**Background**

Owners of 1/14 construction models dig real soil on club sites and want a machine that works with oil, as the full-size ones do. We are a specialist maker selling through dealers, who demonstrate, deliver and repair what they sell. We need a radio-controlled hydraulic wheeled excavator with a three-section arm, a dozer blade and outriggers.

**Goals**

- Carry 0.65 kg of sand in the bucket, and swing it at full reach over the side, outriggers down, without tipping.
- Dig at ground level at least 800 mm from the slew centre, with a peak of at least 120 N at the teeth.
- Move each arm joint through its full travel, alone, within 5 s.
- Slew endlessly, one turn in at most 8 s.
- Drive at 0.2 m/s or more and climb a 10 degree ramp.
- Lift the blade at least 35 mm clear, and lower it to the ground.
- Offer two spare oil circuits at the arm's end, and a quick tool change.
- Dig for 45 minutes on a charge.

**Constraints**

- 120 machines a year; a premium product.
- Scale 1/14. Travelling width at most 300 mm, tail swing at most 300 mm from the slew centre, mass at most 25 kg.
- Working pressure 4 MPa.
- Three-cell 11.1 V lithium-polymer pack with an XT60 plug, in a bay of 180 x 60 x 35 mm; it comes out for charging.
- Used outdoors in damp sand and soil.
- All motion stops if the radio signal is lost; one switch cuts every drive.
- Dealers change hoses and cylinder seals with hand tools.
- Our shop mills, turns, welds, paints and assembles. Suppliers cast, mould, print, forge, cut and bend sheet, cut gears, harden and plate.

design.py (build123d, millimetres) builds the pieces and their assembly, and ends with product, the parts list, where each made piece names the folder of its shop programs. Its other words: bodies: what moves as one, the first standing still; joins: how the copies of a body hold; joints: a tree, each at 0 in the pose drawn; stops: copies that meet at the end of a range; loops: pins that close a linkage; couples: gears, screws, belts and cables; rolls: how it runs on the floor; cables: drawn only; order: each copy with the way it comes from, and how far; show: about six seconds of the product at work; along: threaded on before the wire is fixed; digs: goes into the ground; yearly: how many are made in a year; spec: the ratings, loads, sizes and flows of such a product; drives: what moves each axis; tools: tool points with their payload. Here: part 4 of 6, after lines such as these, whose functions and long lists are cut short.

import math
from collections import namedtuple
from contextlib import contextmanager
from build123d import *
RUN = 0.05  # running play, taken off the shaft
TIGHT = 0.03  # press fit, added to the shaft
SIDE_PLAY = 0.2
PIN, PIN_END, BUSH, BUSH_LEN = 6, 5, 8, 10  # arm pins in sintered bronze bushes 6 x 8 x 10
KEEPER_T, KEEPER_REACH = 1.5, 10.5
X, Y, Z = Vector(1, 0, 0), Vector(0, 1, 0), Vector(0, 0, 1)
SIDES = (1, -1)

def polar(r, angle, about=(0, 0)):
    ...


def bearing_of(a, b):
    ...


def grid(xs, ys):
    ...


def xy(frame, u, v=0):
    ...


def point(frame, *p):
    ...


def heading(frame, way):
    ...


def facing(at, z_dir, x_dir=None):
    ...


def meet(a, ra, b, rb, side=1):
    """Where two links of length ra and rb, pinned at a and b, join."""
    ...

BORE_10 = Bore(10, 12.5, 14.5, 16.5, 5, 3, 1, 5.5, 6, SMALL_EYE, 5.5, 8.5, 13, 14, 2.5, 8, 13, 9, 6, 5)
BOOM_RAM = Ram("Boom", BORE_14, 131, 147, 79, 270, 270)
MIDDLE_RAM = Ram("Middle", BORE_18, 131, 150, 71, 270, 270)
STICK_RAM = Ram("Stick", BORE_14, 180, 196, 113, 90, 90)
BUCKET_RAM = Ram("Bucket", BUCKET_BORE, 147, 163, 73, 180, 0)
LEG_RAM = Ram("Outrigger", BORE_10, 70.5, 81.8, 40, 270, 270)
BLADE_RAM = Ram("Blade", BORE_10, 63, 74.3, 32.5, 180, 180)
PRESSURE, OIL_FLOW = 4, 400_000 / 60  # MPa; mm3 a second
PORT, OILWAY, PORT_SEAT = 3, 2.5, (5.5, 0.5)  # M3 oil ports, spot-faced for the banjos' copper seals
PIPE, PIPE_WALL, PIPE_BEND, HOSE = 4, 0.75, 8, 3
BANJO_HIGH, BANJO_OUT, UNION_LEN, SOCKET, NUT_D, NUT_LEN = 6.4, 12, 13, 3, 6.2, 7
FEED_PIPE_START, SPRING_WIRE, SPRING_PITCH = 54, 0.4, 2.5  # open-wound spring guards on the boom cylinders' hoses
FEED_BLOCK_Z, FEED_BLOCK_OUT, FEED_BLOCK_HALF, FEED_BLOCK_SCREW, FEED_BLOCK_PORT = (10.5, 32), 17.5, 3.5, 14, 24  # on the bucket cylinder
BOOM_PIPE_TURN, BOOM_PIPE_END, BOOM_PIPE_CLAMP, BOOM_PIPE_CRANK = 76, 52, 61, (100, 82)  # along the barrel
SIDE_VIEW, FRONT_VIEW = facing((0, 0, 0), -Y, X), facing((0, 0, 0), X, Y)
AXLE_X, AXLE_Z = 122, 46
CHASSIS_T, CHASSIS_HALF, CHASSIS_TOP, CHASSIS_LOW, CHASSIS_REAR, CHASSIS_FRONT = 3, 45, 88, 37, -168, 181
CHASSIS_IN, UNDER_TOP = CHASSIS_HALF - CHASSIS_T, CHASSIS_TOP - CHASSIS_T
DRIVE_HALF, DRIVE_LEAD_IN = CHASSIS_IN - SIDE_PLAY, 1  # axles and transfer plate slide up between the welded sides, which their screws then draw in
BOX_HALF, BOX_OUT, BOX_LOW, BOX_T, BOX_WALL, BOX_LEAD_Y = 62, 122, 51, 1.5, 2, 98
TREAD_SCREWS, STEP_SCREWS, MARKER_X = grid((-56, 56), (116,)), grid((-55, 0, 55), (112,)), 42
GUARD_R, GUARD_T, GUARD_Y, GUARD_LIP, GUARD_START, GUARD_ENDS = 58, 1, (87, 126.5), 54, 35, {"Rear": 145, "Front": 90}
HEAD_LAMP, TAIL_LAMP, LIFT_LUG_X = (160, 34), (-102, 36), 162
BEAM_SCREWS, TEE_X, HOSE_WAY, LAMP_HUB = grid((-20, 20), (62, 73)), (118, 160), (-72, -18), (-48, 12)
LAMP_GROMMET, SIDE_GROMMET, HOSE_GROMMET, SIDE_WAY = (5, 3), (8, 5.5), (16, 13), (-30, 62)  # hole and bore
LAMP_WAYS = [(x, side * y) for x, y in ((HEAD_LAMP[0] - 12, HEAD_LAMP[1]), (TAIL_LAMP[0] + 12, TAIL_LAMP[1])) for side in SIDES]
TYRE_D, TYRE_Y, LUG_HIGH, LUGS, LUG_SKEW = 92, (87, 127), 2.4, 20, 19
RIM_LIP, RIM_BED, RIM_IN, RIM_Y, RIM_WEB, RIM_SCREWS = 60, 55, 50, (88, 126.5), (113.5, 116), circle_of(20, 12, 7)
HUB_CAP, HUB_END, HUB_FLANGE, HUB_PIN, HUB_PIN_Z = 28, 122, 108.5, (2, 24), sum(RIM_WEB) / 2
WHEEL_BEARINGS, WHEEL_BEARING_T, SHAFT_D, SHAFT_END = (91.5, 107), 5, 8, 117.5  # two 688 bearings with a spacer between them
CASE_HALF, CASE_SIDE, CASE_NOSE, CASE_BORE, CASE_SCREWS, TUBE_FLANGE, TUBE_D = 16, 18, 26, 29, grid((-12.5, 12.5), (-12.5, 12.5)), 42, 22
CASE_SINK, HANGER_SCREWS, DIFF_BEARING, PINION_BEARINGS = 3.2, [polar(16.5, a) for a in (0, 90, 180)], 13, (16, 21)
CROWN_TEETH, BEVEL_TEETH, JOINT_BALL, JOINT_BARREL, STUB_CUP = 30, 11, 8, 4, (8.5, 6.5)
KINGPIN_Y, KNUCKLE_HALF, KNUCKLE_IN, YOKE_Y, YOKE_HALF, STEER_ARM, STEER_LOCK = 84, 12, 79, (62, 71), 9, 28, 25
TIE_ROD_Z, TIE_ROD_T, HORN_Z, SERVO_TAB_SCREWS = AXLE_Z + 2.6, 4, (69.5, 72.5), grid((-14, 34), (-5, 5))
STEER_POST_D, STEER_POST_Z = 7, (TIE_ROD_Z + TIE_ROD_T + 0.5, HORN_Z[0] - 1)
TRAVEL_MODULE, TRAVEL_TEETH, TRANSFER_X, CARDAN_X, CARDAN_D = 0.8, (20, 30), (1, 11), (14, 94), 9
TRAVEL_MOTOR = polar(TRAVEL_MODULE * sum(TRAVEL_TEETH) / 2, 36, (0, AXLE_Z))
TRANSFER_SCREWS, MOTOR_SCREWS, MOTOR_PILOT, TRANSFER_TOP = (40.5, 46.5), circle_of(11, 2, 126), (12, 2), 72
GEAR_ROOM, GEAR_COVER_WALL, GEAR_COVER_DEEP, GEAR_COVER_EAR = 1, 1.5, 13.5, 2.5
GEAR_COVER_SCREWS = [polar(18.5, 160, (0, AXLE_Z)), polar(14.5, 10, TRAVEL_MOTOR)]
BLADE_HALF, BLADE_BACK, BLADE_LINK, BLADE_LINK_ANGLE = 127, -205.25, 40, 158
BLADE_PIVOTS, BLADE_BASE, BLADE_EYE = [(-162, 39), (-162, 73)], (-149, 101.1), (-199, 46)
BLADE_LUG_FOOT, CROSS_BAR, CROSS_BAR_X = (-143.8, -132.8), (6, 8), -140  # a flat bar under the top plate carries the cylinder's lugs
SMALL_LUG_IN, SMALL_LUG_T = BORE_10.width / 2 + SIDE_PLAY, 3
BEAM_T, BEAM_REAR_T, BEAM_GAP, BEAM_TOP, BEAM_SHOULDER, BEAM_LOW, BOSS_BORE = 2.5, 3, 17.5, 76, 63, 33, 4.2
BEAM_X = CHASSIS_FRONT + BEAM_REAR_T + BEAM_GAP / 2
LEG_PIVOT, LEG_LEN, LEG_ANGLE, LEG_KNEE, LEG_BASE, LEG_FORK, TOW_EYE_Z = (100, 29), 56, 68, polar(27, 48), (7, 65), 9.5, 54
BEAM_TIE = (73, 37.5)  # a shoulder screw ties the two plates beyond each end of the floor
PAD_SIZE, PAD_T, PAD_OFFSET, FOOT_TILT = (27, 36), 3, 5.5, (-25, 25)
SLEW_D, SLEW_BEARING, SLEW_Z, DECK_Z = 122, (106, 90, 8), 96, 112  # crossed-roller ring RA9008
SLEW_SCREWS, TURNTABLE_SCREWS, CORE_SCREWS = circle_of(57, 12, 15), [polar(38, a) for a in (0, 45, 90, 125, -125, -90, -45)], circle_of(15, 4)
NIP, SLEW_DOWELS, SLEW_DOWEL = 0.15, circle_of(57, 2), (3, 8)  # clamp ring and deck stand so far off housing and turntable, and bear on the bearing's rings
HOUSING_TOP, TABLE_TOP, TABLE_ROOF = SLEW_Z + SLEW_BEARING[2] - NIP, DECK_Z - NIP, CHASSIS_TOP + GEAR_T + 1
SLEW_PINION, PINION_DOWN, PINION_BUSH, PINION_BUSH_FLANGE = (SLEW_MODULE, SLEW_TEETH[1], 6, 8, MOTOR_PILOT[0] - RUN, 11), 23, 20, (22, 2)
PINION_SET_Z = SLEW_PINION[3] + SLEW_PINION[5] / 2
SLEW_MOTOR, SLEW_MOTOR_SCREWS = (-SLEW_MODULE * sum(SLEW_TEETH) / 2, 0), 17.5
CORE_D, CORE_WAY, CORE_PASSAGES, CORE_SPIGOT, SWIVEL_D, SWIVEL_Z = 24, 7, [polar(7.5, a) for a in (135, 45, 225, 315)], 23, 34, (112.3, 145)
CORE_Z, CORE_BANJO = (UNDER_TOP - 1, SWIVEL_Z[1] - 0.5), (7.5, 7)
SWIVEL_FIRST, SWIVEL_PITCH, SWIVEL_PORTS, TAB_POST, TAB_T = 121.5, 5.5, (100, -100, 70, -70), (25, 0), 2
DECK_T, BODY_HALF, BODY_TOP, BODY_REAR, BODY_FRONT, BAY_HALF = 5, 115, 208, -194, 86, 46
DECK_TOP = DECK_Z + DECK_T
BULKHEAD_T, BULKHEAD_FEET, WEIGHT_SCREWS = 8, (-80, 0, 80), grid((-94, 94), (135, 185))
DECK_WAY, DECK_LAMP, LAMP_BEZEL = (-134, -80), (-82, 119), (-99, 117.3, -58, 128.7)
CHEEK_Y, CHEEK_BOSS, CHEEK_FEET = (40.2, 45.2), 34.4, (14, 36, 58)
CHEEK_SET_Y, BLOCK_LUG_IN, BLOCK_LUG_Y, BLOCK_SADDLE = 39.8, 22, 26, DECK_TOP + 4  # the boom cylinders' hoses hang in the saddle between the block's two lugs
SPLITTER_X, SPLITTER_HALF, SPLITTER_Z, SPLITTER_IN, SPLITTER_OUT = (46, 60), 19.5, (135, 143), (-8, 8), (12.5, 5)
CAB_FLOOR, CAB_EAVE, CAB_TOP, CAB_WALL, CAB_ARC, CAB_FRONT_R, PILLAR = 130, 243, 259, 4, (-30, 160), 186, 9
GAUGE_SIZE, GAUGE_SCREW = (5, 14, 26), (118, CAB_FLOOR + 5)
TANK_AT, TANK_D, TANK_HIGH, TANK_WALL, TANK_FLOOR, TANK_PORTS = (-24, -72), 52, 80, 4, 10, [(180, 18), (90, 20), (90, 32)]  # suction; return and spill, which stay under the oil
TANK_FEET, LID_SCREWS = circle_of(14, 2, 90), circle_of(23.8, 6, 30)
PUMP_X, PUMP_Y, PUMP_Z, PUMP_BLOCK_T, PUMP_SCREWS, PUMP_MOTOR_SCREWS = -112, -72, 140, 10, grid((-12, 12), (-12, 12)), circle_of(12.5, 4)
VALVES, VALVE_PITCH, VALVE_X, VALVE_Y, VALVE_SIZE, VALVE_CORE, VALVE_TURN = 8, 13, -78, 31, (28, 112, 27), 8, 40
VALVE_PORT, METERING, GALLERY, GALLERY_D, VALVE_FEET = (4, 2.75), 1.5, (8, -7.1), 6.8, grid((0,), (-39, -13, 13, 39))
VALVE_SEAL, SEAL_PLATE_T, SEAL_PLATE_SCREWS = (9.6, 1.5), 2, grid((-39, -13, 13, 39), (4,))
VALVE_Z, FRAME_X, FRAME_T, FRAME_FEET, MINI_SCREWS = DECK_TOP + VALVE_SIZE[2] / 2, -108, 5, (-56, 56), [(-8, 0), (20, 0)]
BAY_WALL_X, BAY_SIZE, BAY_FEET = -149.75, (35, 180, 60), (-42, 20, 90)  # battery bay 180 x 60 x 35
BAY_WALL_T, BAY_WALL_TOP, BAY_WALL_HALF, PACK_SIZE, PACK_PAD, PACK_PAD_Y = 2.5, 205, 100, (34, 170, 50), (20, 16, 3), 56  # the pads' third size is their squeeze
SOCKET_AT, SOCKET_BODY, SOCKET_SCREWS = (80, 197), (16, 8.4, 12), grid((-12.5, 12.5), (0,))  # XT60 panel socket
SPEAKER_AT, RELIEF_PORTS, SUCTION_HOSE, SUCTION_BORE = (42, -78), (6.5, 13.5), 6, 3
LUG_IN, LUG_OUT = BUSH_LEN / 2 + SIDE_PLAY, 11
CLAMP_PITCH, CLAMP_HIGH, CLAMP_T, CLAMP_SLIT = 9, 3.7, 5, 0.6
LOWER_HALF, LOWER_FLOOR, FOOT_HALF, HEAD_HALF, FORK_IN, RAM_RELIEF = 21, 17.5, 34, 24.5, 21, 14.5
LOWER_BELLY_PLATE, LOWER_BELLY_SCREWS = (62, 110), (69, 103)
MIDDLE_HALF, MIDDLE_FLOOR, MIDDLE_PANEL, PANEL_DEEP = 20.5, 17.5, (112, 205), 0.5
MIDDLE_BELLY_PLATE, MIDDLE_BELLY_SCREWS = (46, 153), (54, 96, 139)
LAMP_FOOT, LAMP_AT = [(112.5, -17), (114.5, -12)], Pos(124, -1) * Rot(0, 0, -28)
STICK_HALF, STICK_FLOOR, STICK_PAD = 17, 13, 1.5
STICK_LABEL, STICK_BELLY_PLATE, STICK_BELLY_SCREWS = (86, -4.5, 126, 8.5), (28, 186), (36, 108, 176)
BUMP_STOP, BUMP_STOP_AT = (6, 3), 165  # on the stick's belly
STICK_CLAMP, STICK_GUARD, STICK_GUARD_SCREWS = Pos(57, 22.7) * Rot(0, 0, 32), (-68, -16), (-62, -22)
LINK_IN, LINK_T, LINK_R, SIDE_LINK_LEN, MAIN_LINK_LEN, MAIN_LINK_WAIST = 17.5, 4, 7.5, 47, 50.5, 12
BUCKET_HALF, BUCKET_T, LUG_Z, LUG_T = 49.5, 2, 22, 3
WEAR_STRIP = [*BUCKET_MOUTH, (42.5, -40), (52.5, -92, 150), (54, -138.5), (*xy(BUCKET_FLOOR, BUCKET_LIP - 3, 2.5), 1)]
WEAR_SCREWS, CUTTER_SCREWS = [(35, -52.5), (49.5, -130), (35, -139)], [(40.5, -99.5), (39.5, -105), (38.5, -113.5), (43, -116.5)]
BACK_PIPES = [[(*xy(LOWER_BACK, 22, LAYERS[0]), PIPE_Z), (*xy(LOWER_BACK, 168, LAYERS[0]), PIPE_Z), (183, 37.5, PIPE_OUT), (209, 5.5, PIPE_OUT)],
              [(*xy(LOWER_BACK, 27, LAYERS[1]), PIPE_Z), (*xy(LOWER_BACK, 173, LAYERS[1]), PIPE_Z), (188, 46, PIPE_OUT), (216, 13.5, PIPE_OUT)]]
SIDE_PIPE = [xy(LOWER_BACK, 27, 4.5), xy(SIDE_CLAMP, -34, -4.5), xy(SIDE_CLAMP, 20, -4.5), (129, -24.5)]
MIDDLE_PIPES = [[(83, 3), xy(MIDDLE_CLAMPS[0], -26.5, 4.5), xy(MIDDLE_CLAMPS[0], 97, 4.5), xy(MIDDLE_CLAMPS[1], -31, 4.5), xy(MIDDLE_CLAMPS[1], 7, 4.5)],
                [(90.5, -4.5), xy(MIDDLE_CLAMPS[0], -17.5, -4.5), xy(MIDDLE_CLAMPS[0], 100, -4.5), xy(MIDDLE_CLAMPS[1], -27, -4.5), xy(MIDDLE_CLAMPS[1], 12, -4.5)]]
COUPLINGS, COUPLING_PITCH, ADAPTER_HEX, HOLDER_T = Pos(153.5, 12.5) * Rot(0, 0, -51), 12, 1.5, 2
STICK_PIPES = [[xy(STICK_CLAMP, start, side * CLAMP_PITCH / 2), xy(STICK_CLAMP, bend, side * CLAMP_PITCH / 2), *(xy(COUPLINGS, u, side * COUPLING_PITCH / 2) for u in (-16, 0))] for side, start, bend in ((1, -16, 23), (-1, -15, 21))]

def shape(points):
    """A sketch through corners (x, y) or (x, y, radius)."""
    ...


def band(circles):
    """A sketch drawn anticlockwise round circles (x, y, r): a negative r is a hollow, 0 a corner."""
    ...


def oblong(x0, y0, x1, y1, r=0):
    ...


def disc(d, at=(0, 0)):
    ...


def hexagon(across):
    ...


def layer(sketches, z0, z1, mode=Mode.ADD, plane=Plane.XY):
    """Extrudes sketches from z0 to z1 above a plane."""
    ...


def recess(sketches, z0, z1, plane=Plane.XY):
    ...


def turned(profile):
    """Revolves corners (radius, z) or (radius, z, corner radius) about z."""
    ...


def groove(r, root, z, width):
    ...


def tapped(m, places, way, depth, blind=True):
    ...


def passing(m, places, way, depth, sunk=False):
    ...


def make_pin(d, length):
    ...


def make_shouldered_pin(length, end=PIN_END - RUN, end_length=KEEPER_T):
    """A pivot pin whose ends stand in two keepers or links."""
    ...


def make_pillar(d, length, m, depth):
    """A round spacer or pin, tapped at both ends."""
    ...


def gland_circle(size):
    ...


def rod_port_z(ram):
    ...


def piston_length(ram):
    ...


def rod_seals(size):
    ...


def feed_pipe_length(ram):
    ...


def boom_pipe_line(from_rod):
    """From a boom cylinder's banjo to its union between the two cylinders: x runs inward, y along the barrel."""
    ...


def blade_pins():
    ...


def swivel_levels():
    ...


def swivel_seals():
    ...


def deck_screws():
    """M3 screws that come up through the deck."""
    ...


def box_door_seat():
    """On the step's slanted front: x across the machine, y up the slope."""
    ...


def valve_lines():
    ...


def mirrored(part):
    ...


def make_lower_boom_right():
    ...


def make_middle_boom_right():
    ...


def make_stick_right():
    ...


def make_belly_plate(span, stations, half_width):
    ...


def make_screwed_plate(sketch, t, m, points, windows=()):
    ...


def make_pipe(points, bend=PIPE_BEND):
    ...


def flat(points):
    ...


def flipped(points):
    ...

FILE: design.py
def make_pipe_clamp():
    """One half of a twin clamp; y = 0 is its back."""
    with BuildPart() as clamp:
        layer(oblong(-8, 0, 8, CLAMP_HIGH - CLAMP_SLIT / 2, 0.5), -CLAMP_T / 2, CLAMP_T / 2)
        recess([disc(PIPE, (side * CLAMP_PITCH / 2, CLAMP_HIGH)) for side in SIDES], -CLAMP_T / 2, CLAMP_T / 2)
        passing(2, [(0, 0, 0)], Y, CLAMP_HIGH - CLAMP_SLIT / 2)
    return clamp.part


def make_pipe_adapter():
    """Silver-brazed on a pipe's end at z = 0; its M3 stud takes a quick coupling once it has cooled."""
    with BuildPart() as adapter:
        layer(hexagon(6), -SOCKET, ADAPTER_HEX)
        layer(disc(PORT), ADAPTER_HEX, ADAPTER_HEX + HOLDER_T + 4)
        recess(disc(PIPE + RUN), -SOCKET, 0)
        recess(disc(1.5), 0, ADAPTER_HEX + HOLDER_T + 4)
    return adapter.part


def make_coupling_holder():
    """Ties two quick couplings together."""
    ends = grid((-COUPLING_PITCH / 2, COUPLING_PITCH / 2), (0,))
    return make_screwed_plate(band([(*p, 4) for p in ends]), HOLDER_T, 3, ends)


def make_quick_coupling():
    with BuildPart() as coupling:
        turned([(0, 0), (4, 0), (4.5, 0.5), *groove(4.5, 4.1, 4.5, 0.8), *groove(4.5, 4.1, 11.5, 0.8), *groove(4.5, 3.9, 18.5, 1), (4.5, 21.5), (3, 21.5), (3, 15.5), (0, 15.5)])
        tapped(PORT, [(0, 0, 0)], Z, 5)
    return coupling.part


def make_lamp(length, width, height):
    """An LED lamp unit that stands on z = 0 and shines along +x; the glue that holds it also pots its leads in their hole."""
    with BuildPart() as lamp:
        layer(oblong(-width / 2, 0, width / 2, height, min(width, height) / 5), -length / 2, length / 2, plane=Plane.YZ)
        recess(oblong(1 - width / 2, 1, width / 2 - 1, height - 1, min(width, height) / 8), length / 2 - 0.5, length / 2, Plane.YZ)
    return lamp.part


def make_display():
    with BuildPart() as gauge:
        add(make_lamp(*GAUGE_SIZE))
        tapped(2, [(0, GAUGE_SIZE[1] / 2, GAUGE_SCREW[1] - CAB_FLOOR)], -Y, 4)
    return gauge.part


def make_bump_stop():
    d, high = BUMP_STOP
    with BuildPart() as stop:
        turned([(0, 0), (d / 2, 0), (d / 2, high, 1), (0, high)])
    return stop.part


def make_lower_boom_left():
    return mirrored(make_lower_boom_right())


def make_lower_boom_belly_plate():
    return make_belly_plate(LOWER_BELLY_PLATE, LOWER_BELLY_SCREWS, LOWER_FLOOR)


def make_middle_boom_left():
    return mirrored(make_middle_boom_right())


def make_middle_boom_belly_plate():
    return make_belly_plate(MIDDLE_BELLY_PLATE, MIDDLE_BELLY_SCREWS, MIDDLE_FLOOR - PANEL_DEEP)


def make_stick_left():
    return mirrored(make_stick_right())


def make_stick_belly_plate():
    return make_belly_plate(STICK_BELLY_PLATE, STICK_BELLY_SCREWS, STICK_FLOOR)


def make_stick_guard():
    return make_belly_plate(STICK_GUARD, STICK_GUARD_SCREWS, STICK_FLOOR)


def make_foot_pin():
    return make_pin(PIN, 2 * CHEEK_Y[1])


def make_cylinder_foot_pin():
    return make_pin(PIN, CHEEK_Y[1] - BLOCK_LUG_IN)


def make_horn_pin():
    return make_pin(PIN, 2 * STICK_HALF)


def make_knee_pin():
    return make_shouldered_pin(2 * HEAD_HALF)


def make_lug_pin():
    return make_shouldered_pin(2 * LUG_OUT)


def make_stick_pin():
    return make_shouldered_pin(2 * MIDDLE_HALF)


def make_coupler_pin():
    return make_shouldered_pin(2 * (LINK_IN + LINK_T))


def make_link_pin():
    return make_shouldered_pin(2 * LINK_IN, PIN_END + TIGHT, LINK_T)


def make_horn_pillar():
    return make_pillar(7, 2 * STICK_FLOOR, 3, 9)


def make_tool_pin():
    return make_pillar(PIN - RUN, 2 * (LUG_Z + LUG_T), 3, 8)


def make_lamp_bracket():
    return make_screwed_plate(band([(*LAMP_FOOT[0], 3), (*xy(LAMP_AT, 0), 5), (*LAMP_FOOT[1], 3.2)]), 2, 2, LAMP_FOOT)


def make_side_pipe():
    return make_pipe(flat(SIDE_PIPE))


def make_outer_stick_pipe():
    return make_pipe(flat(STICK_PIPES[0]))


def make_inner_stick_pipe():
    return make_pipe(flat(STICK_PIPES[1]))


def make_upper_middle_pipe():
    return make_pipe(flat(MIDDLE_PIPES[0]))


def make_lower_middle_pipe():
    return make_pipe(flat(MIDDLE_PIPES[1]))


def make_lower_back_pipe_right():
    return make_pipe(BACK_PIPES[0])


def make_lower_back_pipe_left():
    return make_pipe(flipped(BACK_PIPES[0]))


def make_upper_back_pipe_right():
    return make_pipe(BACK_PIPES[1])


def make_upper_back_pipe_left():
    return make_pipe(flipped(BACK_PIPES[1]))


def make_wear_strip():
    return make_screwed_plate(shape(WEAR_STRIP), BUCKET_T, 2, WEAR_SCREWS + CUTTER_SCREWS)


# ---- Assembly, step by step: each copy with its body, its place, its way in and its join
# Welds are TIG; "solder" is silver brazing by torch; "glue" is cyanoacrylate, and foam tape under the tees and boxed units
# Screws that hold a moving piece go in with thread locker; pistons, rod eyes, straight nipples and plugs with anaerobic sealant; ball bearings with retaining compound.
PLACES, BODIES, JOINS, OPEN_GROUPS = {}, {"chassis": []}, [], [[]]
JOINTS, LOOPS, STOPS, COUPLES, DRIVES, CABLES = [], [], [], [], [], []
SCREWS = {"Cap screw": "ISO4762", "Countersunk screw": "ISO10642", "Button screw": "ISO7380", "Set screw": "ISO4026"}
HEADS = dict(zip(("cap", "sunk", "button", "set"), SCREWS))


def numbers(vector):
    return [round(v, 4) for v in vector]


def copy_of(piece, body, place):
    PLACES.setdefault(piece, []).append(place)
    BODIES.setdefault(body, []).append(name := f"{piece}-{len(PLACES[piece])}")
    return name


def step(names, way, travel, **more):
    move = {"path": [numbers(w) for w in way]} if isinstance(way, list) else {"from": numbers(way), "travel": travel}
    OPEN_GROUPS[-1].append({"put": names, **(move if OPEN_GROUPS[-1] else {}), **more})


def fit(piece, body, place, come=Z, travel=40, **joins):
    """Puts one copy in its place; it comes from the direction come of its own frame."""
    name = copy_of(piece, body, place)
    step([name], [heading(place, w) for w in come] if isinstance(come, list) else heading(place, come), travel)
    for kind, others in joins.items():
        JOINS.extend([name, other, kind] for other in (others if isinstance(others, list) else [others]))
    return name


def fit_unit(parts, place, come=Z, travel=40):
    """Puts in the fixed and the moving parts of a bought unit together."""
    names = [copy_of(piece, body, place) for piece, body in parts]
    step(names, heading(place, come), travel)
    return names


def screws(kind, size, body, places):
    names = [copy_of(f"{HEADS[kind]} {size}", body, place) for place in places]
    step(names, heading(places[0], Z), float(size.partition("x")[2]) + 2)
    return names


def pattern(frame, points, z=0, flip=False):
    return [frame * Pos(p[0], p[1], z) * Rot(180 * flip, 0, 0) for p in points]


def face_of(frame, side, at, z, angle=0):
    """A place on the near (1) or far (-1) face of a link, its z axis pointing outward."""
    return frame * Pos(at[0], at[1], side * z) * Rot(0, 0, angle) * Rot(90 - 90 * side, 0, 0)


@contextmanager
def group(name, way=Z, travel=100):
    """What is fitted inside is built aside, then brought in as one."""
    OPEN_GROUPS.append([])
    yield
    steps = OPEN_GROUPS.pop()
    first = not OPEN_GROUPS[-1]
    OPEN_GROUPS[-1].append({"group": name, "steps": steps})
    step([f"@{name}"], way, travel)
    if first:
        OPEN_GROUPS[-1][-1] = {"put": [f"@{name}"]}


def joint(name, kind, on, moves, at, axis, span=None, **more):
    JOINTS.append({"name": name, "type": kind, "on": on, "moves": moves, "at": numbers(at), "axis": numbers(axis), **({"range": [round(v, 2) for v in sorted(span)]} if span else {}), **more})


def terminal(name, at, way):
    """Where a lead or hose leaves a copy: its body, point and direction."""
    piece, _, number = name.rpartition("-")
    place = PLACES[piece][int(number) - 1]
    return next(body for body, names in BODIES.items() if name in names), point(place, *at), heading(place, way)


def lead(d, start, end, *way, side=1, finish="black rubber"):
    """A cable between two terminals through points; a body's name among them carries the points after it."""
    stops, body = [start[:2]], start[0]
    for item in way:
        if isinstance(item, str):
            body = item
        else:
            stops.append((body, Vector(item[0], side * item[1], item[2])))
    stops.append(end[:2])
    chords = [(b[1] - a[1]).normalized() for a, b in zip(stops, stops[1:])]
    headings = [start[2], *((a + b).normalized() for a, b in zip(chords, chords[1:])), -end[2]]
    CABLES.append({"d": d, "finish": finish, "through": [[body, numbers(at), numbers(along)] for (body, at), along in zip(stops, headings)]})


def twin(width, start, end, *way):
    """A lamp's red and black wire side by side."""
    lead(width, start, end, *way)
    middle, across, offsets = CABLES.pop()["through"], start[2].cross(X + Y + Z), []
    for _, _, along in middle:
        across = (across - Vector(along) * across.dot(Vector(along))).normalized()
        offsets.append(across * width / 4)
    for side, finish in zip(SIDES, ("red rubber", "black rubber")):
        CABLES.append({"d": width / 2, "finish": finish, "through": [[body, numbers(Vector(at) + side * off), along] for (body, at, along), off in zip(middle, offsets)]})


def hose(start, end, *way, side=1):
    lead(HOSE, start, end, *way, side=side)


def spring_guard():
    """Winds a wire round the last hose, from nut to nut."""
    stops, line = [(body, Vector(at), Vector(along)) for body, at, along in CABLES[-1]["through"]], []
    for (first, a, leaves), (second, b, comes) in zip(stops, stops[1:]):
        third = (b - a).length / 3
        span = Edge.make_bezier(a, a + leaves * third, b - comes * third, b)
        count = round(4 * span.length / SPRING_PITCH)
        line += [(first if 2 * k < count else second, span.position_at(k / count), span.tangent_at(k / count)) for k in range(count)]
    r, out, through = (HOSE + SPRING_WIRE) / 2, Y, []
    for body, at, along in line[1:]:
        out = along.cross(out).normalized()
        through.append([body, numbers(at + out * r), numbers((along.cross(out) * (2 * math.pi * r) + along * SPRING_PITCH).normalized())])
    CABLES.append({"d": SPRING_WIRE, "finish": "stainless steel", "through": through})


def placed(piece, part):
    return [place * part for place in PLACES[piece]]


def keepers(body, frame, at, half_width, angle, pin):
    """A shouldered pin between two teardrop keepers, each with one screw."""
    name = fit(pin, body, frame * Pos(*at), travel=2 * half_width + 5)
    for side in SIDES:
        place = face_of(frame, side, at, half_width, angle)
        fit("Pin keeper", body, place, travel=5)
        screws("cap", "M2x4", body, [place * Pos(KEEPER_REACH, 0, KEEPER_T)])
    return name


def outlet_of(banjo):
    return point(banjo, BANJO_OUT, 0, BANJO_HIGH / 2), heading(banjo, X)


def boom_pipes(tag, body, frame, ports, side):
    """Brings both ports of a boom cylinder to two unions side by side, in one clamp; gives their mouths."""
    pipes, ends = [], []
    for k, (piece, port, d) in enumerate(zip(("Boom base pipe", "Boom rod pipe"), ports, (BOOM_RAM.size.barrel, BOOM_RAM.size.collar))):
        place = frame * facing((0, -(d + BANJO_HIGH) / 2, 0), -side * Y, side * X)
        ends.append(place * facing(boom_pipe_line(k)[-1], -Y, X))
        with group(f"{tag} {piece[5:]}", heading(port, Z), 8):
            banjo = fit("Pipe banjo", body, port)
            pipes.append(fit(piece, body, place, (Y, -Y)[k], 6, solder=banjo))
            fit("Hose union", body, ends[k], travel=6, solder=pipes[k])
    a, b = (point(end, 0, 0, BOOM_PIPE_END - BOOM_PIPE_CLAMP) for end in ends)
    along = heading(frame, Z)
    seat = facing((a + b) / 2, side * (b - a).cross(along), along) * Pos(0, 0, -CLAMP_HIGH)
    fit("Pipe clamp", body, seat * facing((0, 0, 0), X, Y), -Y, 5)
    cap = clamp_half(body, seat, 0, True)
    JOINS.extend([pipe, cap, "clamp"] for pipe in pipes)
    screws("cap", "M2x10", body, [seat * Pos(0, 0, 2 * CLAMP_HIGH)])
    fit("Nut M2", body, seat * Rot(180, 0, 0), travel=5)
    return [(body, point(end, 0, 0, UNION_LEN - SOCKET), heading(end, Z)) for end in ends]


def cylinder(ram, tag, on, to, base, eye, axis, outlet, way, travel=60, side=0):
    """Builds a cylinder between two pins (side: that of a boom cylinder); gives the mouths of its base and rod ports. It is rated by its pull and peaks with its push."""
    s, barrel_body, rod_body = ram.size, f"{tag} barrel", f"{tag} rod"
    frame, out = facing(base, eye - base, axis), (eye - base).length - ram.closed
    family = {10: "Small", 14: "Arm", 18: "Middle"}[s.bore]
    cap_name = f"{ram.name} base cap"
    shoulder, end = frame * Pos(0, 0, s.spigot + piston_length(ram) + out), frame * Pos(0, 0, ram.head - s.flange) * Rot(0, 0, 30 + ram.rod_port)
    seal, rod_seal = f"O-ring {s.bore - 2 * s.cord:g}x{s.cord:g}", f"O-ring {s.rod:g}x{s.cord:g}"
    port = lambda r, angle, z, x_dir: frame * facing((*polar(r, angle), z), polar(1, angle), x_dir)
    base_port = port(s.boss / 2, ram.base_port, s.port, Vector(*polar(1, ram.base_port + 90)) * math.sin(math.radians(outlet)) + Z * math.cos(math.radians(outlet)))
    rod_port = port(s.collar / 2, ram.rod_port, rod_port_z(ram), Z if ram is MIDDLE_RAM else -Z)
    with group(f"{tag} cylinder", way, travel):
        barrel = fit(f"{ram.name} barrel", barrel_body, frame)
        cap = fit(cap_name, barrel_body, frame, -Z, 10, weld=barrel)
        if s.pin == BUSH:
            fit("Bush", barrel_body, frame * Rot(0, 90, 0) * Pos(0, 0, -BUSH_LEN / 2), travel=12, press=cap)
        with group(f"{tag} rod and gland", heading(frame, Z), ram.head):
            rod = fit(f"{ram.name} rod", rod_body, shoulder)
            piston = fit(f"{ram.name} piston", rod_body, shoulder, -Z, 12)
            fit(seal, rod_body, shoulder * Pos(0, 0, -s.piston / 2), -Z, piston_length(ram))
            with group(f"{tag} gland", heading(frame, Z), ram.stroke + 40):
                gland = fit(f"{family} gland", barrel_body, end)
                fit(seal, barrel_body, end * Pos(0, 0, (4 - s.gland) / 2 - 0.6), -Z, s.gland)
                for z in rod_seals(s):
                    fit(rod_seal, barrel_body, end * Pos(0, 0, z), Z if z > -2 else -Z, 8)
        screws("cap", "M1.6x8" if s.flange > 3 else "M1.6x6", barrel_body, pattern(end, gland_circle(s), s.flange))
        eye_place = facing(eye, axis, eye - base)
        rod_eye = fit("Rod eye" if s.pin == BUSH else "Small rod eye", rod_body, eye_place, X, 12)
        if s.pin == BUSH:
            fit("Bush", rod_body, eye_place * Pos(0, 0, -BUSH_LEN / 2), travel=12, press=rod_eye)
        mouths = boom_pipes(tag, barrel_body, frame, (base_port, rod_port), side) if side else []
        for place, piped in () if side else ((base_port, ram is MIDDLE_RAM), (rod_port, ram in (STICK_RAM, BUCKET_RAM))):
            if not piped:
                fit("Hose banjo", barrel_body, place, travel=6)
                mouths.append((barrel_body, *outlet_of(place)))
                continue
            start = place * Pos(2 + feed_pipe_length(ram), 0, BANJO_HIGH / 2) * Rot(0, 90, 0)
            with group(f"{tag} feed pipe", heading(place, Z), 8):
                banjo = fit("Pipe banjo", barrel_body, place)
                pipe = fit(f"{ram.name} feed pipe", barrel_body, start * Rot(180, 0, 0), -Z, 6, solder=banjo)
                if ram is BUCKET_RAM:
                    fit("Feed block", barrel_body, frame, -Z, 6, solder=pipe)
                else:
                    fit("Hose union", barrel_body, start, travel=6, solder=pipe)
                    mouths.append((barrel_body, point(start, 0, 0, UNION_LEN - SOCKET), heading(start, Z)))
        if ram is BUCKET_RAM:
            screws("cap", "M2x12", barrel_body, [port(FEED_BLOCK_OUT, 0, FEED_BLOCK_SCREW, Z)])
            fit("Hose banjo", barrel_body, place := port(FEED_BLOCK_OUT, 0, FEED_BLOCK_PORT, Z), travel=6)
            mouths.append((barrel_body, *outlet_of(place)))
    joint(f"{tag} barrel", "hinge", on, barrel_body, base, axis)
    joint(f"{tag} stroke", "slide", barrel_body, rod_body, base, heading(frame, Z), (-out, ram.stroke - out))
    STOPS.extend([{"joint": f"{tag} stroke", "at": round(-out, 2), "between": [piston, cap]}, {"joint": f"{tag} stroke", "at": round(ram.stroke - out, 2), "between": [piston, gland]}])
    LOOPS.append({"between": [rod_body, to], "at": numbers(eye), "axis": numbers(axis)})
    push, pull = (PRESSURE * math.pi / 4 * area for area in (s.bore ** 2, s.bore ** 2 - s.rod ** 2))
    speed = OIL_FLOW / (push / PRESSURE) / (2 if ram in (BOOM_RAM, LEG_RAM) else 1)
    DRIVES.append({"joint": f"{tag} stroke", "by": [barrel, piston], "rated": round(pull), "peak": round(push), "speed": round(speed)})
    return mouths


def oil_hinge(name, on, moves, at, axis, ends, tag):
    """A hinge that a cylinder moves and holds; the piston ends it both ways."""
    joint(name, "hinge", on, moves, at, axis, ends, holds_by=next(d["by"] for d in DRIVES if d["joint"] == f"{tag} stroke"))
    STOPS.extend([{"joint": name, "at": round(end, 2), "between": stop["between"]} for end, stop in zip(ends, [s for s in STOPS if s["joint"] == f"{tag} stroke"])])


def swing(ram, pivot, base, eye):
    """The angles through which a cylinder turns the link that carries its eye, in the plane of the three pins."""
    side = 1 if math.sin(math.radians(bearing_of(pivot, eye) - bearing_of(pivot, base))) > 0 else -1
    ends = [meet(pivot, math.dist(pivot, eye), base, length, side) for length in (ram.closed, ram.closed + ram.stroke)]
    return [(bearing_of(pivot, p) - bearing_of(pivot, eye) + 180) % 360 - 180 for p in ends]


SIDE_NAME, MOUTHS = {1: "right", -1: "left"}, {}


def across(side, y0, t):
    """A plate sketched in side view, lying from y0 to y0 + t on the right (1) or left (-1)."""
    return SIDE_VIEW * Pos(0, 0, y0 if side > 0 else -y0 - t)


def bearing(size, outer, inner, place, housing, shaft, come=Z, travel=12):
    rings = fit_unit([(f"Bearing {size} outer", outer), (f"Bearing {size} inner", inner)], place, come, travel)
    JOINS.extend([ring_copy, host, "press"] for ring_copy, host in zip(rings, (housing, shaft)) if host)
    return rings


def wheel_bearings(outer, inner, out, housing, shaft):
    bearing("688", outer, inner, out * Pos(0, 0, WHEEL_BEARINGS[0]), housing, shaft, travel=30)
    fit("Bearing spacer", inner, out * Pos(0, 0, WHEEL_BEARINGS[0] + WHEEL_BEARING_T), travel=30)
    bearing("688", outer, inner, out * Pos(0, 0, WHEEL_BEARINGS[1] - WHEEL_BEARING_T), housing, shaft, travel=30)


def set_screw(body, frame, z, flat_at, length=3):
    screws("set", f"M3x{length}", body, [frame * facing((flat_at + length, 0, z), X)])


# Chassis
with group("chassis frame"):
    top = fit("Chassis top", "chassis", Pos(0, 0, UNDER_TOP))
    frame_sides = [fit("Chassis side", "chassis", across(side, CHASSIS_IN, CHASSIS_T), -Y, 10, weld=top) for side in SIDES]
    fit("Chassis front", "chassis", FRONT_VIEW * Pos(0, 0, CHASSIS_FRONT - CHASSIS_T), travel=10, weld=[top, *frame_sides])
    fit("Chassis rear", "chassis", FRONT_VIEW * Pos(0, 0, CHASSIS_REAR), -Z, 10, weld=[top, *frame_sides])
    fit("Cross bar", "chassis", SIDE_VIEW * Pos(CROSS_BAR_X, UNDER_TOP - CROSS_BAR[1] / 2, -CHASSIS_IN), -Y, 10, weld=[top, *frame_sides])
    fit("Lifting lug", "chassis", FRONT_VIEW * Pos(0, CHASSIS_TOP, LIFT_LUG_X), Y, 10, weld=top)
    blade_lugs = [fit("Blade cylinder lug", "chassis", across(side, SMALL_LUG_IN, SMALL_LUG_T), Y, 10, weld=top) for side in SIDES]
    for side, wall in zip(SIDES, frame_sides):
        view = Rot(0, 0, 90 + 90 * side) * FRONT_VIEW
        box = fit("Side box", "chassis", view * Pos(0, 0, BOX_T - BOX_HALF), -Y, 40, weld=[top, wall])
        for end, (name, last) in zip((-1, 1), GUARD_ENDS.items()):
            box_end = fit("Box end", "chassis", view * Pos(0, 0, -side * end * (BOX_HALF - BOX_T / 2) - BOX_T / 2), -side * end * Z, 10, weld=box)
            arch = lambda y0, t: facing((end * AXLE_X, -side * (y0 + t / 2), AXLE_Z), end * Y, -end * X) * Pos(0, 0, -t / 2)
            stay = fit("Mudguard stay", "chassis", arch(GUARD_Y[0] - BOX_T, BOX_T), -X, 10, weld=box_end)
            guard = fit(f"{name} mudguard", "chassis", arch(GUARD_Y[0], GUARD_Y[1] - GUARD_Y[0]), Y, 10, weld=stay)
            fit(f"{name} mudguard lip", "chassis", arch(GUARD_Y[1], BOX_T), Y, 10, weld=guard)
fit("Hose grommet", "chassis", Pos(*HOSE_WAY, UNDER_TOP), travel=6)
for p in LAMP_WAYS:
    fit("Lamp grommet", "chassis", Pos(*p, UNDER_TOP), travel=6)
for side in SIDES:
    fit("Side grommet", "chassis", face_of(SIDE_VIEW, side, SIDE_WAY, CHASSIS_IN), -Z, 6)
    for end in SIDES:
        fit("Box grommet", "chassis", Pos(end * MARKER_X, side * BOX_LEAD_Y, BOX_LOW), -Z, 6)
for place in pattern(Pos(0, 0, 0), grid(TEE_X, [0]), UNDER_TOP, True):
    fit("Hose tee", "chassis", place, travel=10, glue=top)
fit("Lamp hub", "chassis", Pos(*LAMP_HUB, UNDER_TOP) * Rot(180, 0, 0), travel=10, glue=top)

# Slew ring and swivel core
slew_gear = fit("Slew gear", "chassis", Pos(0, 0, CHASSIS_TOP), travel=10)
with group("swivel core", Z, 30):
    core = fit("Swivel core", "chassis", Pos(0, 0, 0))
    for z in swivel_seals():
        fit("O-ring 21x1.5", "chassis", Pos(0, 0, z), travel=SWIVEL_Z[1] + 2 - z)
    screws("set", "M5x4", "chassis", pattern(Pos(0, 0, 0), CORE_PASSAGES, CORE_Z[1]))
screws("cap", "M3x16", "chassis", pattern(Pos(0, 0, 0), CORE_SCREWS, UNDER_TOP, True))
for k, p in enumerate(CORE_PASSAGES):
    fit("Core banjo", "chassis", place := facing((*p, CORE_Z[0]), -Z, Vector(*p)), travel=8)
    MOUTHS["core", k] = "chassis", point(place, BANJO_OUT, 0, CORE_BANJO[1] / 2), heading(place, X)
for place in pattern(Pos(0, 0, 0), SLEW_DOWELS, UNDER_TOP):
    fit("Dowel 3x8", "chassis", place, travel=10, press=top)
fit("Slew housing", "chassis", Pos(0, 0, 0), travel=60)
turntable = fit("Turntable", "upper", Pos(0, 0, 0), travel=60)
fit_unit([("Slew bearing outer", "chassis"), ("Slew bearing inner", "upper")], Pos(0, 0, SLEW_Z), travel=60)
fit("Slew clamp ring", "chassis", Pos(0, 0, SLEW_Z + SLEW_BEARING[2]), travel=60)
screws("cap", "M3x22", "chassis", pattern(Pos(0, 0, 0), SLEW_SCREWS, SLEW_Z + SLEW_BEARING[2] + 3))
fit("Slew spacer", "upper", Pos(0, 0, SLEW_Z + SLEW_BEARING[2]), travel=60)

# Steering servo, axles and travel drive
SERVO = facing((-AXLE_X, 0, CHASSIS_TOP - 14.5), -Z, Y)
steering_servo = fit_unit([("Steering servo", "chassis"), ("Steering servo output", "steering horn")], SERVO, -Z, 30)
screws("cap", "M2.5x5", "chassis", pattern(SERVO, SERVO_TAB_SCREWS, -16.5, True))
SERVO_HORN = facing((-AXLE_X, 0, HORN_Z[1] - 1), -Z, -X)
with group("steering horn", -Z, 6):
    fit("Servo horn", "steering horn", SERVO_HORN)
    fit("Steering post", "steering horn", Pos(-AXLE_X - STEER_ARM, 0, sum(STEER_POST_Z) / 2), -Z, 5)
    screws("cap", "M3x8", "steering horn", [SERVO_HORN * Pos(STEER_ARM, 0) * Rot(180, 0, 0)])

screws("button", "M3x6", "steering horn", [SERVO_HORN * Pos(0, 0, HORN_Z[1] - HORN_Z[0])])


def axle(name, end):
    """Builds an axle; its case frame has x toward the machine's middle and z along the axle."""
    body, case_frame = f"{name} axle", facing((end * AXLE_X, 0, AXLE_Z), end * Y, -end * X)
    case = fit("Axle case", "chassis", case_frame)
    crown = fit("Differential", body, case_frame, travel=40)
    for side in SIDES:
        out, hand = case_frame * Rot(90 - 90 * side, 0, 0), SIDE_NAME[-end * side]
        with group(f"{name} {hand} axle tube", heading(out, Z), 10):
            axle_tube = fit("Steering axle tube" if end < 0 else "Axle tube", "chassis", out * Rot(0, 0, 180 * (end < 0)))
            bearing("6800", "chassis", body, out * Pos(0, 0, DIFF_BEARING), axle_tube, crown, -Z)
        screws("cap", "M3x30", "chassis", pattern(out, CASE_SCREWS, DRIVE_HALF - CASE_SINK))
        if end > 0:
            shaft = fit("Half shaft", body, out, travel=100)
            wheel_bearings("chassis", body, out, axle_tube, shaft)
            HUBS.append((body, out, shaft))
            continue
        fit("Yoke", "chassis", out * facing((0, 0, 0), -X, -Y), Y, 12)
        screws("button", "M3x5", "chassis", [out * facing((-YOKE_HALF, 0, sum(YOKE_Y) / 2), -X)])
        with group(f"{hand} knuckle", heading(out, Z), 90):
            fit("Dogbone", body, out)
            fit("Joint barrel", f"{hand} joint barrel", out * Pos(0, 0, KINGPIN_Y) * Rot(0, 90, 0), travel=10)
            stub = fit("Stub axle", f"{hand} rear wheel", out, travel=10)
            fit("Drive pin", f"{hand} rear wheel", out * facing((0, -6, KINGPIN_Y), Y), travel=14, press=stub)
            knuckle = fit("Knuckle", f"{hand} knuckle", facing(out.position, heading(out, Z), X), travel=40)
            wheel_bearings(f"{hand} knuckle", f"{hand} rear wheel", out, knuckle, stub)
        for up in SIDES:
            fit("Pivot screw", f"{hand} knuckle", facing(point(out, 0, 0, KINGPIN_Y) + Z * (up * KNUCKLE_HALF), up * Z), travel=10)
        HUBS.append((f"{hand} rear wheel", out, stub))
        joint(f"{hand} steering", "hinge", "chassis", f"{hand} knuckle", point(out, 0, 0, KINGPIN_Y), Z, (-STEER_LOCK, STEER_LOCK))
        joint(f"{hand} rear wheel", "hinge", f"{hand} knuckle", f"{hand} rear wheel", point(out, 0, 0, KINGPIN_Y), Y)
        joint(f"{hand} joint barrel", "hinge", body, f"{hand} joint barrel", point(out, 0, 0, KINGPIN_Y), heading(out, X))
        LOOPS.append({"between": [f"{hand} joint barrel", f"{hand} rear wheel"], "at": numbers(point(out, 0, 0, KINGPIN_Y)), "axis": numbers(heading(out, Y))})
    nose = facing(case_frame.position, -end * X, -Z)
    with group(f"{name} pinion", heading(nose, Z), 20):
        pinion = fit("Bevel pinion", "drive shaft", nose)
        for z in PINION_BEARINGS:
            bearing("685", "chassis", "drive shaft", nose * Pos(0, 0, z), case, pinion, travel=25)
    screws("button", "M2.5x4", "chassis", [case_frame * facing((CASE_NOSE, 0, 7.4), X)])
    joint(body, "hinge", "chassis", body, case_frame.position, Y)
    return pinion, crown


HUBS, DRIVE_LINE = [], facing((0, 0, AXLE_Z), X, -Z)
TRAVEL = FRONT_VIEW * Pos(*TRAVEL_MOTOR, TRANSFER_X[1])
with group("drive line", -Z, 50):
    wall = fit("Transfer plate", "chassis", FRONT_VIEW * Pos(0, 0, TRANSFER_X[0]))
    with group("transfer shaft", X, 40):
        shaft = fit("Transfer shaft", "drive shaft", DRIVE_LINE)
        for z in (TRANSFER_X[0] + 5, TRANSFER_X[0]):
            bearing("685", "chassis", "drive shaft", DRIVE_LINE * Pos(0, 0, z), wall, shaft, -Z, 35)
    travel_motor = fit_unit([("Travel gearmotor", "chassis"), ("Travel motor shaft", "travel motor")], TRAVEL, travel=30)
    screws("sunk", "M3x16", "chassis", pattern(TRAVEL, MOTOR_SCREWS, TRANSFER_X[0] - TRANSFER_X[1], True))
    gear_places = [TRAVEL * Pos(0, 0, TRANSFER_X[0] - TRANSFER_X[1] - 0.5) * Rot(180, 0, 0), DRIVE_LINE * Pos(0, 0, TRANSFER_X[0] - 0.5) * Rot(180, 0, 0)]
    travel_gears = [fit(name, body, place, travel=25) for name, body, place in zip(("Travel pinion", "Travel gear"), ("travel motor", "drive shaft"), gear_places)]
    set_screw("travel motor", gear_places[0], 9, 2.5)
    set_screw("drive shaft", gear_places[1], 9, 2)
    fit("Gear cover", "chassis", cover_place := FRONT_VIEW * Pos(0, 0, TRANSFER_X[0]), -Z, 30)
    screws("cap", "M2.5x6", "chassis", pattern(cover_place, GEAR_COVER_SCREWS, -GEAR_COVER_EAR, True))
    for name, end in (("front", 1), ("rear", -1)):
        cardan = facing((end * CARDAN_X[0], 0, AXLE_Z), end * X, -Z)
        fit("Cardan shaft", "drive shaft", cardan, travel=12)
        with group(f"{name} axle", end * X, 12):
            pinion, crown = axle(name, end)
        for z in (4, CARDAN_X[1] - CARDAN_X[0] - 4):
            set_screw("drive shaft", cardan, z, 2)
        COUPLES.append({"follows": "drive shaft", "drive": "front axle", "ratio": CROWN_TEETH / BEVEL_TEETH, "between": [pinion, crown], "unit": True} if end > 0 else
                       {"follows": "rear axle", "drive": "drive shaft", "ratio": BEVEL_TEETH / CROWN_TEETH, "between": [crown, pinion], "unit": True})
for side in SIDES:
    for p in [(x + u, AXLE_Z + v) for x in (-AXLE_X, AXLE_X) for u, v in HANGER_SCREWS] + grid([sum(TRANSFER_X) / 2], TRANSFER_SCREWS):
        screws("cap", "M3x8", "chassis", [face_of(SIDE_VIEW, side, p, CHASSIS_HALF)])
TIE_ROD = Pos(-AXLE_X - STEER_ARM, 0, TIE_ROD_Z)
fit("Tie rod", "tie rod", TIE_ROD, Y, 180)
for side in SIDES:
    fit("Pivot screw", f"{SIDE_NAME[side]} knuckle", TIE_ROD * Pos(0, -side * (KINGPIN_Y - 1.2), -0.1), travel=10)
fit("Pivot screw", "steering horn", facing((-AXLE_X - STEER_ARM, 0, STEER_POST_Z[0]), -Z), travel=10)
joint("drive shaft", "hinge", "chassis", "drive shaft", DRIVE_LINE.position, X)
joint("travel motor", "hinge", "chassis", "travel motor", TRAVEL.position, X)
joint("steering horn", "hinge", "chassis", "steering horn", SERVO.position, Z)
joint("tie rod", "hinge", "right knuckle", "tie rod", point(TIE_ROD, 0, 1.2 - KINGPIN_Y), Z)
LOOPS += [{"between": ["tie rod", "left knuckle"], "at": numbers(point(TIE_ROD, 0, KINGPIN_Y - 1.2)), "axis": [0, 0, 1]}, {"between": ["tie rod", "steering horn"], "at": numbers(TIE_ROD.position), "axis": [0, 0, 1]}]
COUPLES.append({"follows": "travel motor", "drive": "drive shaft", "ratio": -TRAVEL_TEETH[1] / TRAVEL_TEETH[0], "between": travel_gears})
DRIVES += [{"joint": "front axle", "by": travel_motor, "rated": 3, "peak": 8, "speed": 285}, {"joint": "right steering", "by": steering_servo, "rated": 1.7, "peak": 3.4, "speed": 300}]

# Blade
MOUTHS["blade"] = cylinder(BLADE_RAM, "blade", "chassis", "blade", point(SIDE_VIEW, *BLADE_BASE), point(SIDE_VIEW, *BLADE_EYE), Y, 180, Vector(-1, 0, 0.6), 40)
fit("Dowel 4x12", "chassis", SIDE_VIEW * Pos(*BLADE_BASE, -6), -Z, 15, press=blade_lugs)
with group("blade", -X, 30):
    board = fit("Mouldboard", "blade", SIDE_VIEW * Pos(0, 0, -BLADE_HALF))
    back = fit("Blade back", "blade", SIDE_VIEW * Pos(0, 0, -BLADE_HALF), X, 10, weld=board)
    eye_lugs = [fit("Blade eye lug", "blade", across(side, SMALL_LUG_IN, SMALL_LUG_T), X, 10, weld=back) for side in SIDES]
    for side in SIDES:
        fit("Blade end", "blade", across(side, BLADE_HALF, 2), side * Z, 10, weld=[board, back])
        fit("Blade bracket", "blade", across(side, CHASSIS_IN, CHASSIS_T), X, 10, weld=back)
fit("Dowel 4x12", "blade", SIDE_VIEW * Pos(*BLADE_EYE, -6), travel=15, press=eye_lugs)
for side in SIDES:
    for level, pivot, pin in zip(("lower", "upper"), BLADE_PIVOTS, blade_pins()):
        body = f"{SIDE_NAME[side]} {level} blade link"
        fit("Blade link", body, face_of(SIDE_VIEW, side, pivot, CHASSIS_HALF + 0.1, BLADE_LINK_ANGLE), travel=8)
        fit("Pivot screw", "chassis", face_of(SIDE_VIEW, side, pivot, CHASSIS_HALF), travel=10)
        fit("Pivot screw", "blade", face_of(SIDE_VIEW, side, pin, CHASSIS_HALF), travel=10)
        on_link = lambda p: point(SIDE_VIEW, *p, side * (CHASSIS_HALF + 2))
        if side > 0 and level == "lower":
            carried = (BLADE_BASE[0] + pin[0] - BLADE_EYE[0], BLADE_BASE[1] + pin[1] - BLADE_EYE[1])
            oil_hinge("blade", "chassis", body, on_link(pivot), -Y, swing(BLADE_RAM, pivot, carried, pin), "blade")
            joint("blade pitch", "hinge", body, "blade", on_link(pin), -Y)
        else:
            joint(body, "hinge", "chassis", body, on_link(pivot), -Y)
            LOOPS.append({"between": [body, "blade"], "at": numbers(on_link(pin)), "axis": [0, 1, 0]})

# Outriggers
BEAM_SLOPE = bearing_of((0, CHASSIS_TOP - 1), (BEAM_GAP + BEAM_T, BEAM_TOP))
with group("outriggers", X, 20):
    beam_rear = fit("Beam rear plate", "chassis", FRONT_VIEW * Pos(0, 0, CHASSIS_FRONT))
    floor = fit("Beam floor", "chassis", Pos(BEAM_X, 0, BEAM_LOW), X, 10, weld=beam_rear)
    bosses = lambda way, host: [fit("Beam boss", "chassis", face_of(FRONT_VIEW * Pos(0, 0, BEAM_X), way, (side * LEG_BASE[0], LEG_BASE[1]), SMALL_LUG_IN), -Z, 5, weld=host) for side in SIDES]
    bosses(-1, beam_rear)
    with group("beam front", X, 10):
        beam_front = fit("Beam front plate", "chassis", FRONT_VIEW * Pos(0, 0, BEAM_X + BEAM_GAP / 2), weld=floor)
        bosses(1, beam_front)
    fit("Beam top", "chassis", Pos(CHASSIS_FRONT + BEAM_REAR_T, 0, CHASSIS_TOP - 1) * Rot(0, -BEAM_SLOPE, 0), travel=10, weld=[beam_rear, beam_front])
    for side in SIDES:
        hand, view = SIDE_NAME[side], facing((BEAM_X, 0, 0), -side * X, -side * Y)
        leg_frame = view * Pos(*LEG_PIVOT) * Rot(0, 0, LEG_ANGLE)
        knee, foot = polar(math.hypot(*LEG_KNEE), LEG_ANGLE + bearing_of((0, 0), LEG_KNEE), LEG_PIVOT), leg_frame * Pos(LEG_LEN, 0) * Rot(0, 0, -LEG_ANGLE)
        with group(f"{hand} outrigger", heading(view, X), 110):
            leg = fit("Leg", f"{hand} leg", leg_frame)
            with group(f"{hand} foot", heading(view, X), 20):
                pad = fit("Foot pad", f"{hand} foot", foot * facing((PAD_OFFSET, 0, 0), X, Y))
                fit("Foot lug", f"{hand} foot", foot * Pos(0, 0, -BORE_10.width / 2), -X, 10, weld=pad)
            MOUTHS["leg", side] = cylinder(LEG_RAM, f"{hand} outrigger", "chassis", f"{hand} leg", point(view, *LEG_BASE), point(view, *knee), heading(view, -Z), 0, heading(view, -X), 20)
            for p in (LEG_KNEE, (LEG_LEN, 0)):
                fit("Dowel 4x16", f"{hand} leg", leg_frame * Pos(*p, -8), travel=20, press=leg)
        for p in (LEG_PIVOT, LEG_BASE, BEAM_TIE):
            fit("Long pivot screw", "chassis", facing(point(view, *p) - X * (BEAM_GAP / 2), X), travel=28)
        oil_hinge(f"{hand} outrigger", "chassis", f"{hand} leg", leg_frame.position, heading(view, Z), swing(LEG_RAM, LEG_PIVOT, LEG_BASE, knee), f"{hand} outrigger")
        joint(f"{hand} foot", "hinge", f"{hand} leg", f"{hand} foot", foot.position, heading(view, Z), FOOT_TILT, holds_by="load")
    fit("Tow eye", "chassis", facing((BEAM_X + BEAM_GAP / 2 + BEAM_T, 0, TOW_EYE_Z), X, Y), travel=6)
screws("cap", "M3x6", "chassis", pattern(FRONT_VIEW, BEAM_SCREWS, CHASSIS_FRONT - CHASSIS_T, True))

# Wheels, steps and lamps
TYRES = []
for k, (body, out, shaft) in enumerate(HUBS):
    fit("Hub", body, out, travel=15)
    fit("Dowel 2x24", body, out * facing((-HUB_PIN[1] / 2, 0, HUB_PIN_Z), X), travel=28, press=shaft)
    with group(f"wheel {k + 1}", heading(out, Z), 45):
        rim = fit("Rim", body, out)
        TYRES.append([body, fit("Tyre", body, out * Pos(0, 0, sum(TYRE_Y) / 2), -Z, 45, glue=rim)])
    screws("cap", "M2.5x6", body, pattern(out, RIM_SCREWS, RIM_WEB[1]))
for side in SIDES:
    half_turn = Rot(0, 0, 90 + 90 * side)
    fit("Tread plate", "chassis", half_turn * Pos(0, 0, CHASSIS_TOP), travel=10)
    screws("button", "M2.5x4", "chassis", pattern(half_turn, TREAD_SCREWS, CHASSIS_TOP + 1))
    step_plate = fit("Step plate", "chassis", half_turn * Pos(0, 0, BOX_LOW - BOX_T), -Z, 10)
    screws("cap", "M2x4", "chassis", pattern(half_turn, STEP_SCREWS, BOX_LOW - BOX_T, True))
    for end in SIDES:
        fit("Marker lamp", "chassis", half_turn * facing((end * MARKER_X, 118, BOX_LOW - BOX_T), -Z, Y), travel=10, glue=step_plate)
    fit("Head lamp", "chassis", Pos(HEAD_LAMP[0], side * HEAD_LAMP[1], CHASSIS_TOP), travel=10, glue=top)
    fit("Tail lamp", "chassis", Pos(TAIL_LAMP[0], side * TAIL_LAMP[1], CHASSIS_TOP) * Rot(0, 0, 180), travel=10, glue=top)


# Deck, with all that is screwed to it from below
ORIGIN, FEET = Pos(0, 0, 0), deck_screws()


def from_below(points):
    screws("sunk", "M3x10", "upper", pattern(ORIGIN, points, DECK_Z, True))


def nipple(key, place, piece="Hose nipple", length=2.5 + NUT_LEN):
    fit(piece, "upper", place, travel=8)
    MOUTHS[key] = "upper", point(place, 0, 0, length), heading(place, Z)


VALVE_BLOCK, PUMP, TANK = Pos(VALVE_X, VALVE_Y, VALVE_Z), FRONT_VIEW * Pos(PUMP_Y, PUMP_Z, PUMP_X), Pos(*TANK_AT, DECK_TOP)
VALVE_NAMES = ["stick valve", "bucket valve", "middle boom valve", "lower boom valve", "first spare valve", "second spare valve", "blade valve", "outrigger valve"]
with group("deck", Z, 50):
    deck = fit("Deck", "upper", Pos(0, 0, DECK_Z))
    fit("Deck grommet", "upper", Pos(*DECK_WAY, DECK_Z), travel=8)
    for side in SIDES:
        fit(f"Cheek {SIDE_NAME[side]}", "upper", SIDE_VIEW, Y, 10)
    fit("Cylinder block", "upper", SIDE_VIEW, Y, 10)
    with group("splitter", Z, 10):
        fit("Splitter", "upper", ORIGIN)
        screws("set", "M5x4", "upper", [facing((sum(SPLITTER_X) / 2, -SPLITTER_HALF, z), -Y) for z in SPLITTER_Z])
        for k, z in enumerate(SPLITTER_Z):
            nipple(("splitter in", k), facing((SPLITTER_X[0], SPLITTER_IN[k], z), -X))
            for side in SIDES:
                nipple(("splitter", k, side), facing((SPLITTER_X[1], -side * SPLITTER_OUT[k], z), X))
    from_below(FEET["cheeks"] + FEET["block"])
    with group("valves", Z, 10):
        fit("Valve block", "upper", VALVE_BLOCK)
        for name, y in zip(VALVE_NAMES, valve_lines()):
            core_place = VALVE_BLOCK * facing((0, y, 0), X, Z)
            fit("Valve core", name, core_place, -Z, 35)
            for side in SIDES:
                fit("O-ring 8x1", "upper", core_place * Pos(0, 0, side * (VALVE_SIZE[0] - VALVE_SEAL[1]) / 2), side * Z, 8)
                nipple((name, side), VALVE_BLOCK * Pos(side * VALVE_PORT[0], y + side * VALVE_PORT[1], VALVE_SIZE[2] / 2))
        for side in SIDES:
            fit("Seal plate", "upper", place := VALVE_BLOCK * facing((side * VALVE_SIZE[0] / 2, 0, 0), side * X, side * Y), travel=8)
            screws("cap", "M2x6", "upper", pattern(place, SEAL_PLATE_SCREWS, SEAL_PLATE_T))
        gallery = lambda side, end: VALVE_BLOCK * facing((end * GALLERY[0], side * VALVE_SIZE[1] / 2, GALLERY[1]), side * Y, X)
        nipple("pressure in", gallery(-1, -1), "M8 hose nipple", 11.5)
        nipple("return out", gallery(-1, 1), "Return filter", 11.5)
        nipple("sensor", gallery(1, -1), "Pressure sensor", 13.5)
        fit("Gallery plug", "upper", gallery(1, 1), travel=8)
    from_below(FEET["valves"])
    with group("valve servos", -X, 10):
        fit("Servo frame", "upper", FRONT_VIEW * Pos(VALVE_Y, 0, FRAME_X))
        for name, y in zip(VALVE_NAMES, valve_lines()):
            place = facing((FRAME_X + 7, VALVE_Y + y, VALVE_Z), X, Z)
            by = fit_unit([("Valve servo", "upper"), ("Valve servo output", name)], place, -Z, 20)
            screws("cap", "M2x6", "upper", pattern(place, MINI_SCREWS, -9, True))
            fit("Valve coupling", name, place * Pos(0, 0, SIDE_PLAY), travel=6)
            joint(name, "hinge", "upper", name, place.position, X, (-VALVE_TURN, VALVE_TURN))  # the servo's end points, set on the transmitter
            DRIVES.append({"joint": name, "by": by, "rated": 0.17, "peak": 0.34, "speed": 400})
    with group("electrics wall", Z, 10):
        bay_wall = fit("Bay wall", "upper", SIDE_VIEW * Pos(0, 0, -BAY_WALL_HALF))
        on_wall = lambda y, z=176: facing((BAY_WALL_X + BAY_WALL_T / 2, y, z), X, Y)
        for name, *at in (("Pump controller", -72), ("Slew controller", -32), ("Travel controller", 2), ("Receiver", 42), ("Regulator", 80), ("Fuse holder", 28, SOCKET_AT[1])):
            fit(name, "upper", on_wall(*at), travel=5, glue=bay_wall)
        fit("Battery socket", "upper", on_wall(*SOCKET_AT), travel=5)
        screws("sunk", "M2.5x6", "upper", pattern(on_wall(*SOCKET_AT), SOCKET_SCREWS, -BAY_WALL_T, True))
    screws("cap", "M3x6", "upper", pattern(ORIGIN, grid([BAY_WALL_X + 7], BAY_FEET), DECK_TOP + BAY_WALL_T))
    with group("pump unit", -Y, 50):
        fit("Pump block", "upper", PUMP)
        fit("Pump motor", "upper", PUMP, -Z, 12)
        screws("sunk", "M3x16", "upper", pattern(PUMP, PUMP_MOTOR_SCREWS, PUMP_BLOCK_T))
        fit("Gear pump", "upper", PUMP * Pos(0, 0, PUMP_BLOCK_T), travel=12)
        screws("cap", "M3x30", "upper", pattern(PUMP, PUMP_SCREWS, PUMP_BLOCK_T + 24))
        nipple("pump in", PUMP * Pos(0, -5, PUMP_BLOCK_T + 24), "Suction nipple")
        relief = Pos(PUMP_X + PUMP_BLOCK_T + 12, PUMP_Y, PUMP_Z + 15.5)
        fit("Relief valve", "upper", relief, travel=8)
        for key, way, z in zip(("pump out", "spill"), (Y, X), RELIEF_PORTS):
            MOUTHS[key] = "upper", point(relief, 0, 0, z) + way * (6 + NUT_LEN), way
    with group("tank", Z, 10):
        fit("Tank", "upper", TANK)
        with group("tank lid", Z, 10):
            fit("Tank lid", "upper", TANK * Pos(0, 0, TANK_HIGH))
            fit("O-ring 39x1.5", "upper", TANK * Pos(0, 0, TANK_HIGH - 2.5), -Z, 6)
        screws("cap", "M2x6", "upper", pattern(TANK, LID_SCREWS, TANK_HIGH + 3))
        fit("Filler plug", "upper", TANK * Pos(0, 0, TANK_HIGH + 3), travel=8)
        for k, (angle, z) in enumerate(TANK_PORTS):
            nipple(("tank", k), TANK * facing((*polar(TANK_D / 2 + 0.5, angle), z), polar(1, angle)), "M5 hose nipple" if k else "Suction nipple")
    from_below(FEET["frame"] + FEET["pump"] + FEET["tank"])
    fit("Sound unit", "upper", Pos(*SPEAKER_AT, DECK_TOP), travel=10, glue=deck)
    with group("front box", Z, 30):
        front_box = fit("Front box", "upper", SIDE_VIEW)
        fit("Box door", "upper", box_door_seat(), travel=5, glue=front_box)
        fit("Lamp bezel", "upper", FRONT_VIEW * Pos(0, 0, BODY_FRONT), travel=5, glue=front_box)
        fit("Front lamp", "upper", Pos(BODY_FRONT + 1, *DECK_LAMP), X, 5, glue=front_box)
    from_below(FEET["box"])
    with group("tail", Z, 10):
        fit("Bulkhead", "upper", FRONT_VIEW * Pos(0, 0, BODY_REAR))
        fit("Counterweight", "upper", ORIGIN, -X, 10)
        screws("sunk", "M4x16", "upper", pattern(FRONT_VIEW, WEIGHT_SCREWS, BODY_REAR + BULKHEAD_T))
    for place in pattern(ORIGIN, FEET["bay"], DECK_TOP):
        fit("Bay post", "upper", place, travel=10)
    from_below(FEET["bulkhead"] + FEET["bay"])
    panels = {name: fit(name, "upper", SIDE_VIEW, side * Z, 20) for name, side in (("Right sill", 1), ("Middle panel", 1), ("Front panel", 1), ("Left sill", -1), ("Left panel", -1))}
    from_below(FEET["panels"])
screws("sunk", "M4x12", "upper", pattern(ORIGIN, TURNTABLE_SCREWS, DECK_TOP))

SLEW_DRIVE = Pos(*SLEW_MOTOR, TABLE_TOP) * Rot(0, 0, 180)
with group("slew drive", Z, 40):
    slew_motor = fit_unit([("Slew gearmotor", "upper"), ("Slew motor shaft", "slew motor")], SLEW_DRIVE)
    fit("Pinion bush", "upper", SLEW_DRIVE, -Z, 25, glue=turntable)  # with retaining compound
    pinion_place = SLEW_DRIVE * Pos(0, 0, -PINION_DOWN)
    slew_pinion = fit("Slew pinion", "slew motor", pinion_place, -Z, 20)
    set_screw("slew motor", pinion_place, PINION_SET_Z, 2.5)
screws("cap", "M3x8", "upper", pattern(SLEW_DRIVE, grid([0], (-SLEW_MOTOR_SCREWS, SLEW_MOTOR_SCREWS)), 3))
with group("swivel body", Z, 40):
    fit("Swivel body", "upper", ORIGIN)
    for k, (angle, z) in enumerate(zip(SWIVEL_PORTS, swivel_levels())):
        nipple(("swivel", k), facing((*polar(SWIVEL_D / 2, angle), z), polar(1, angle)))
fit("Tab post", "upper", Pos(*TAB_POST, TABLE_TOP), travel=40)
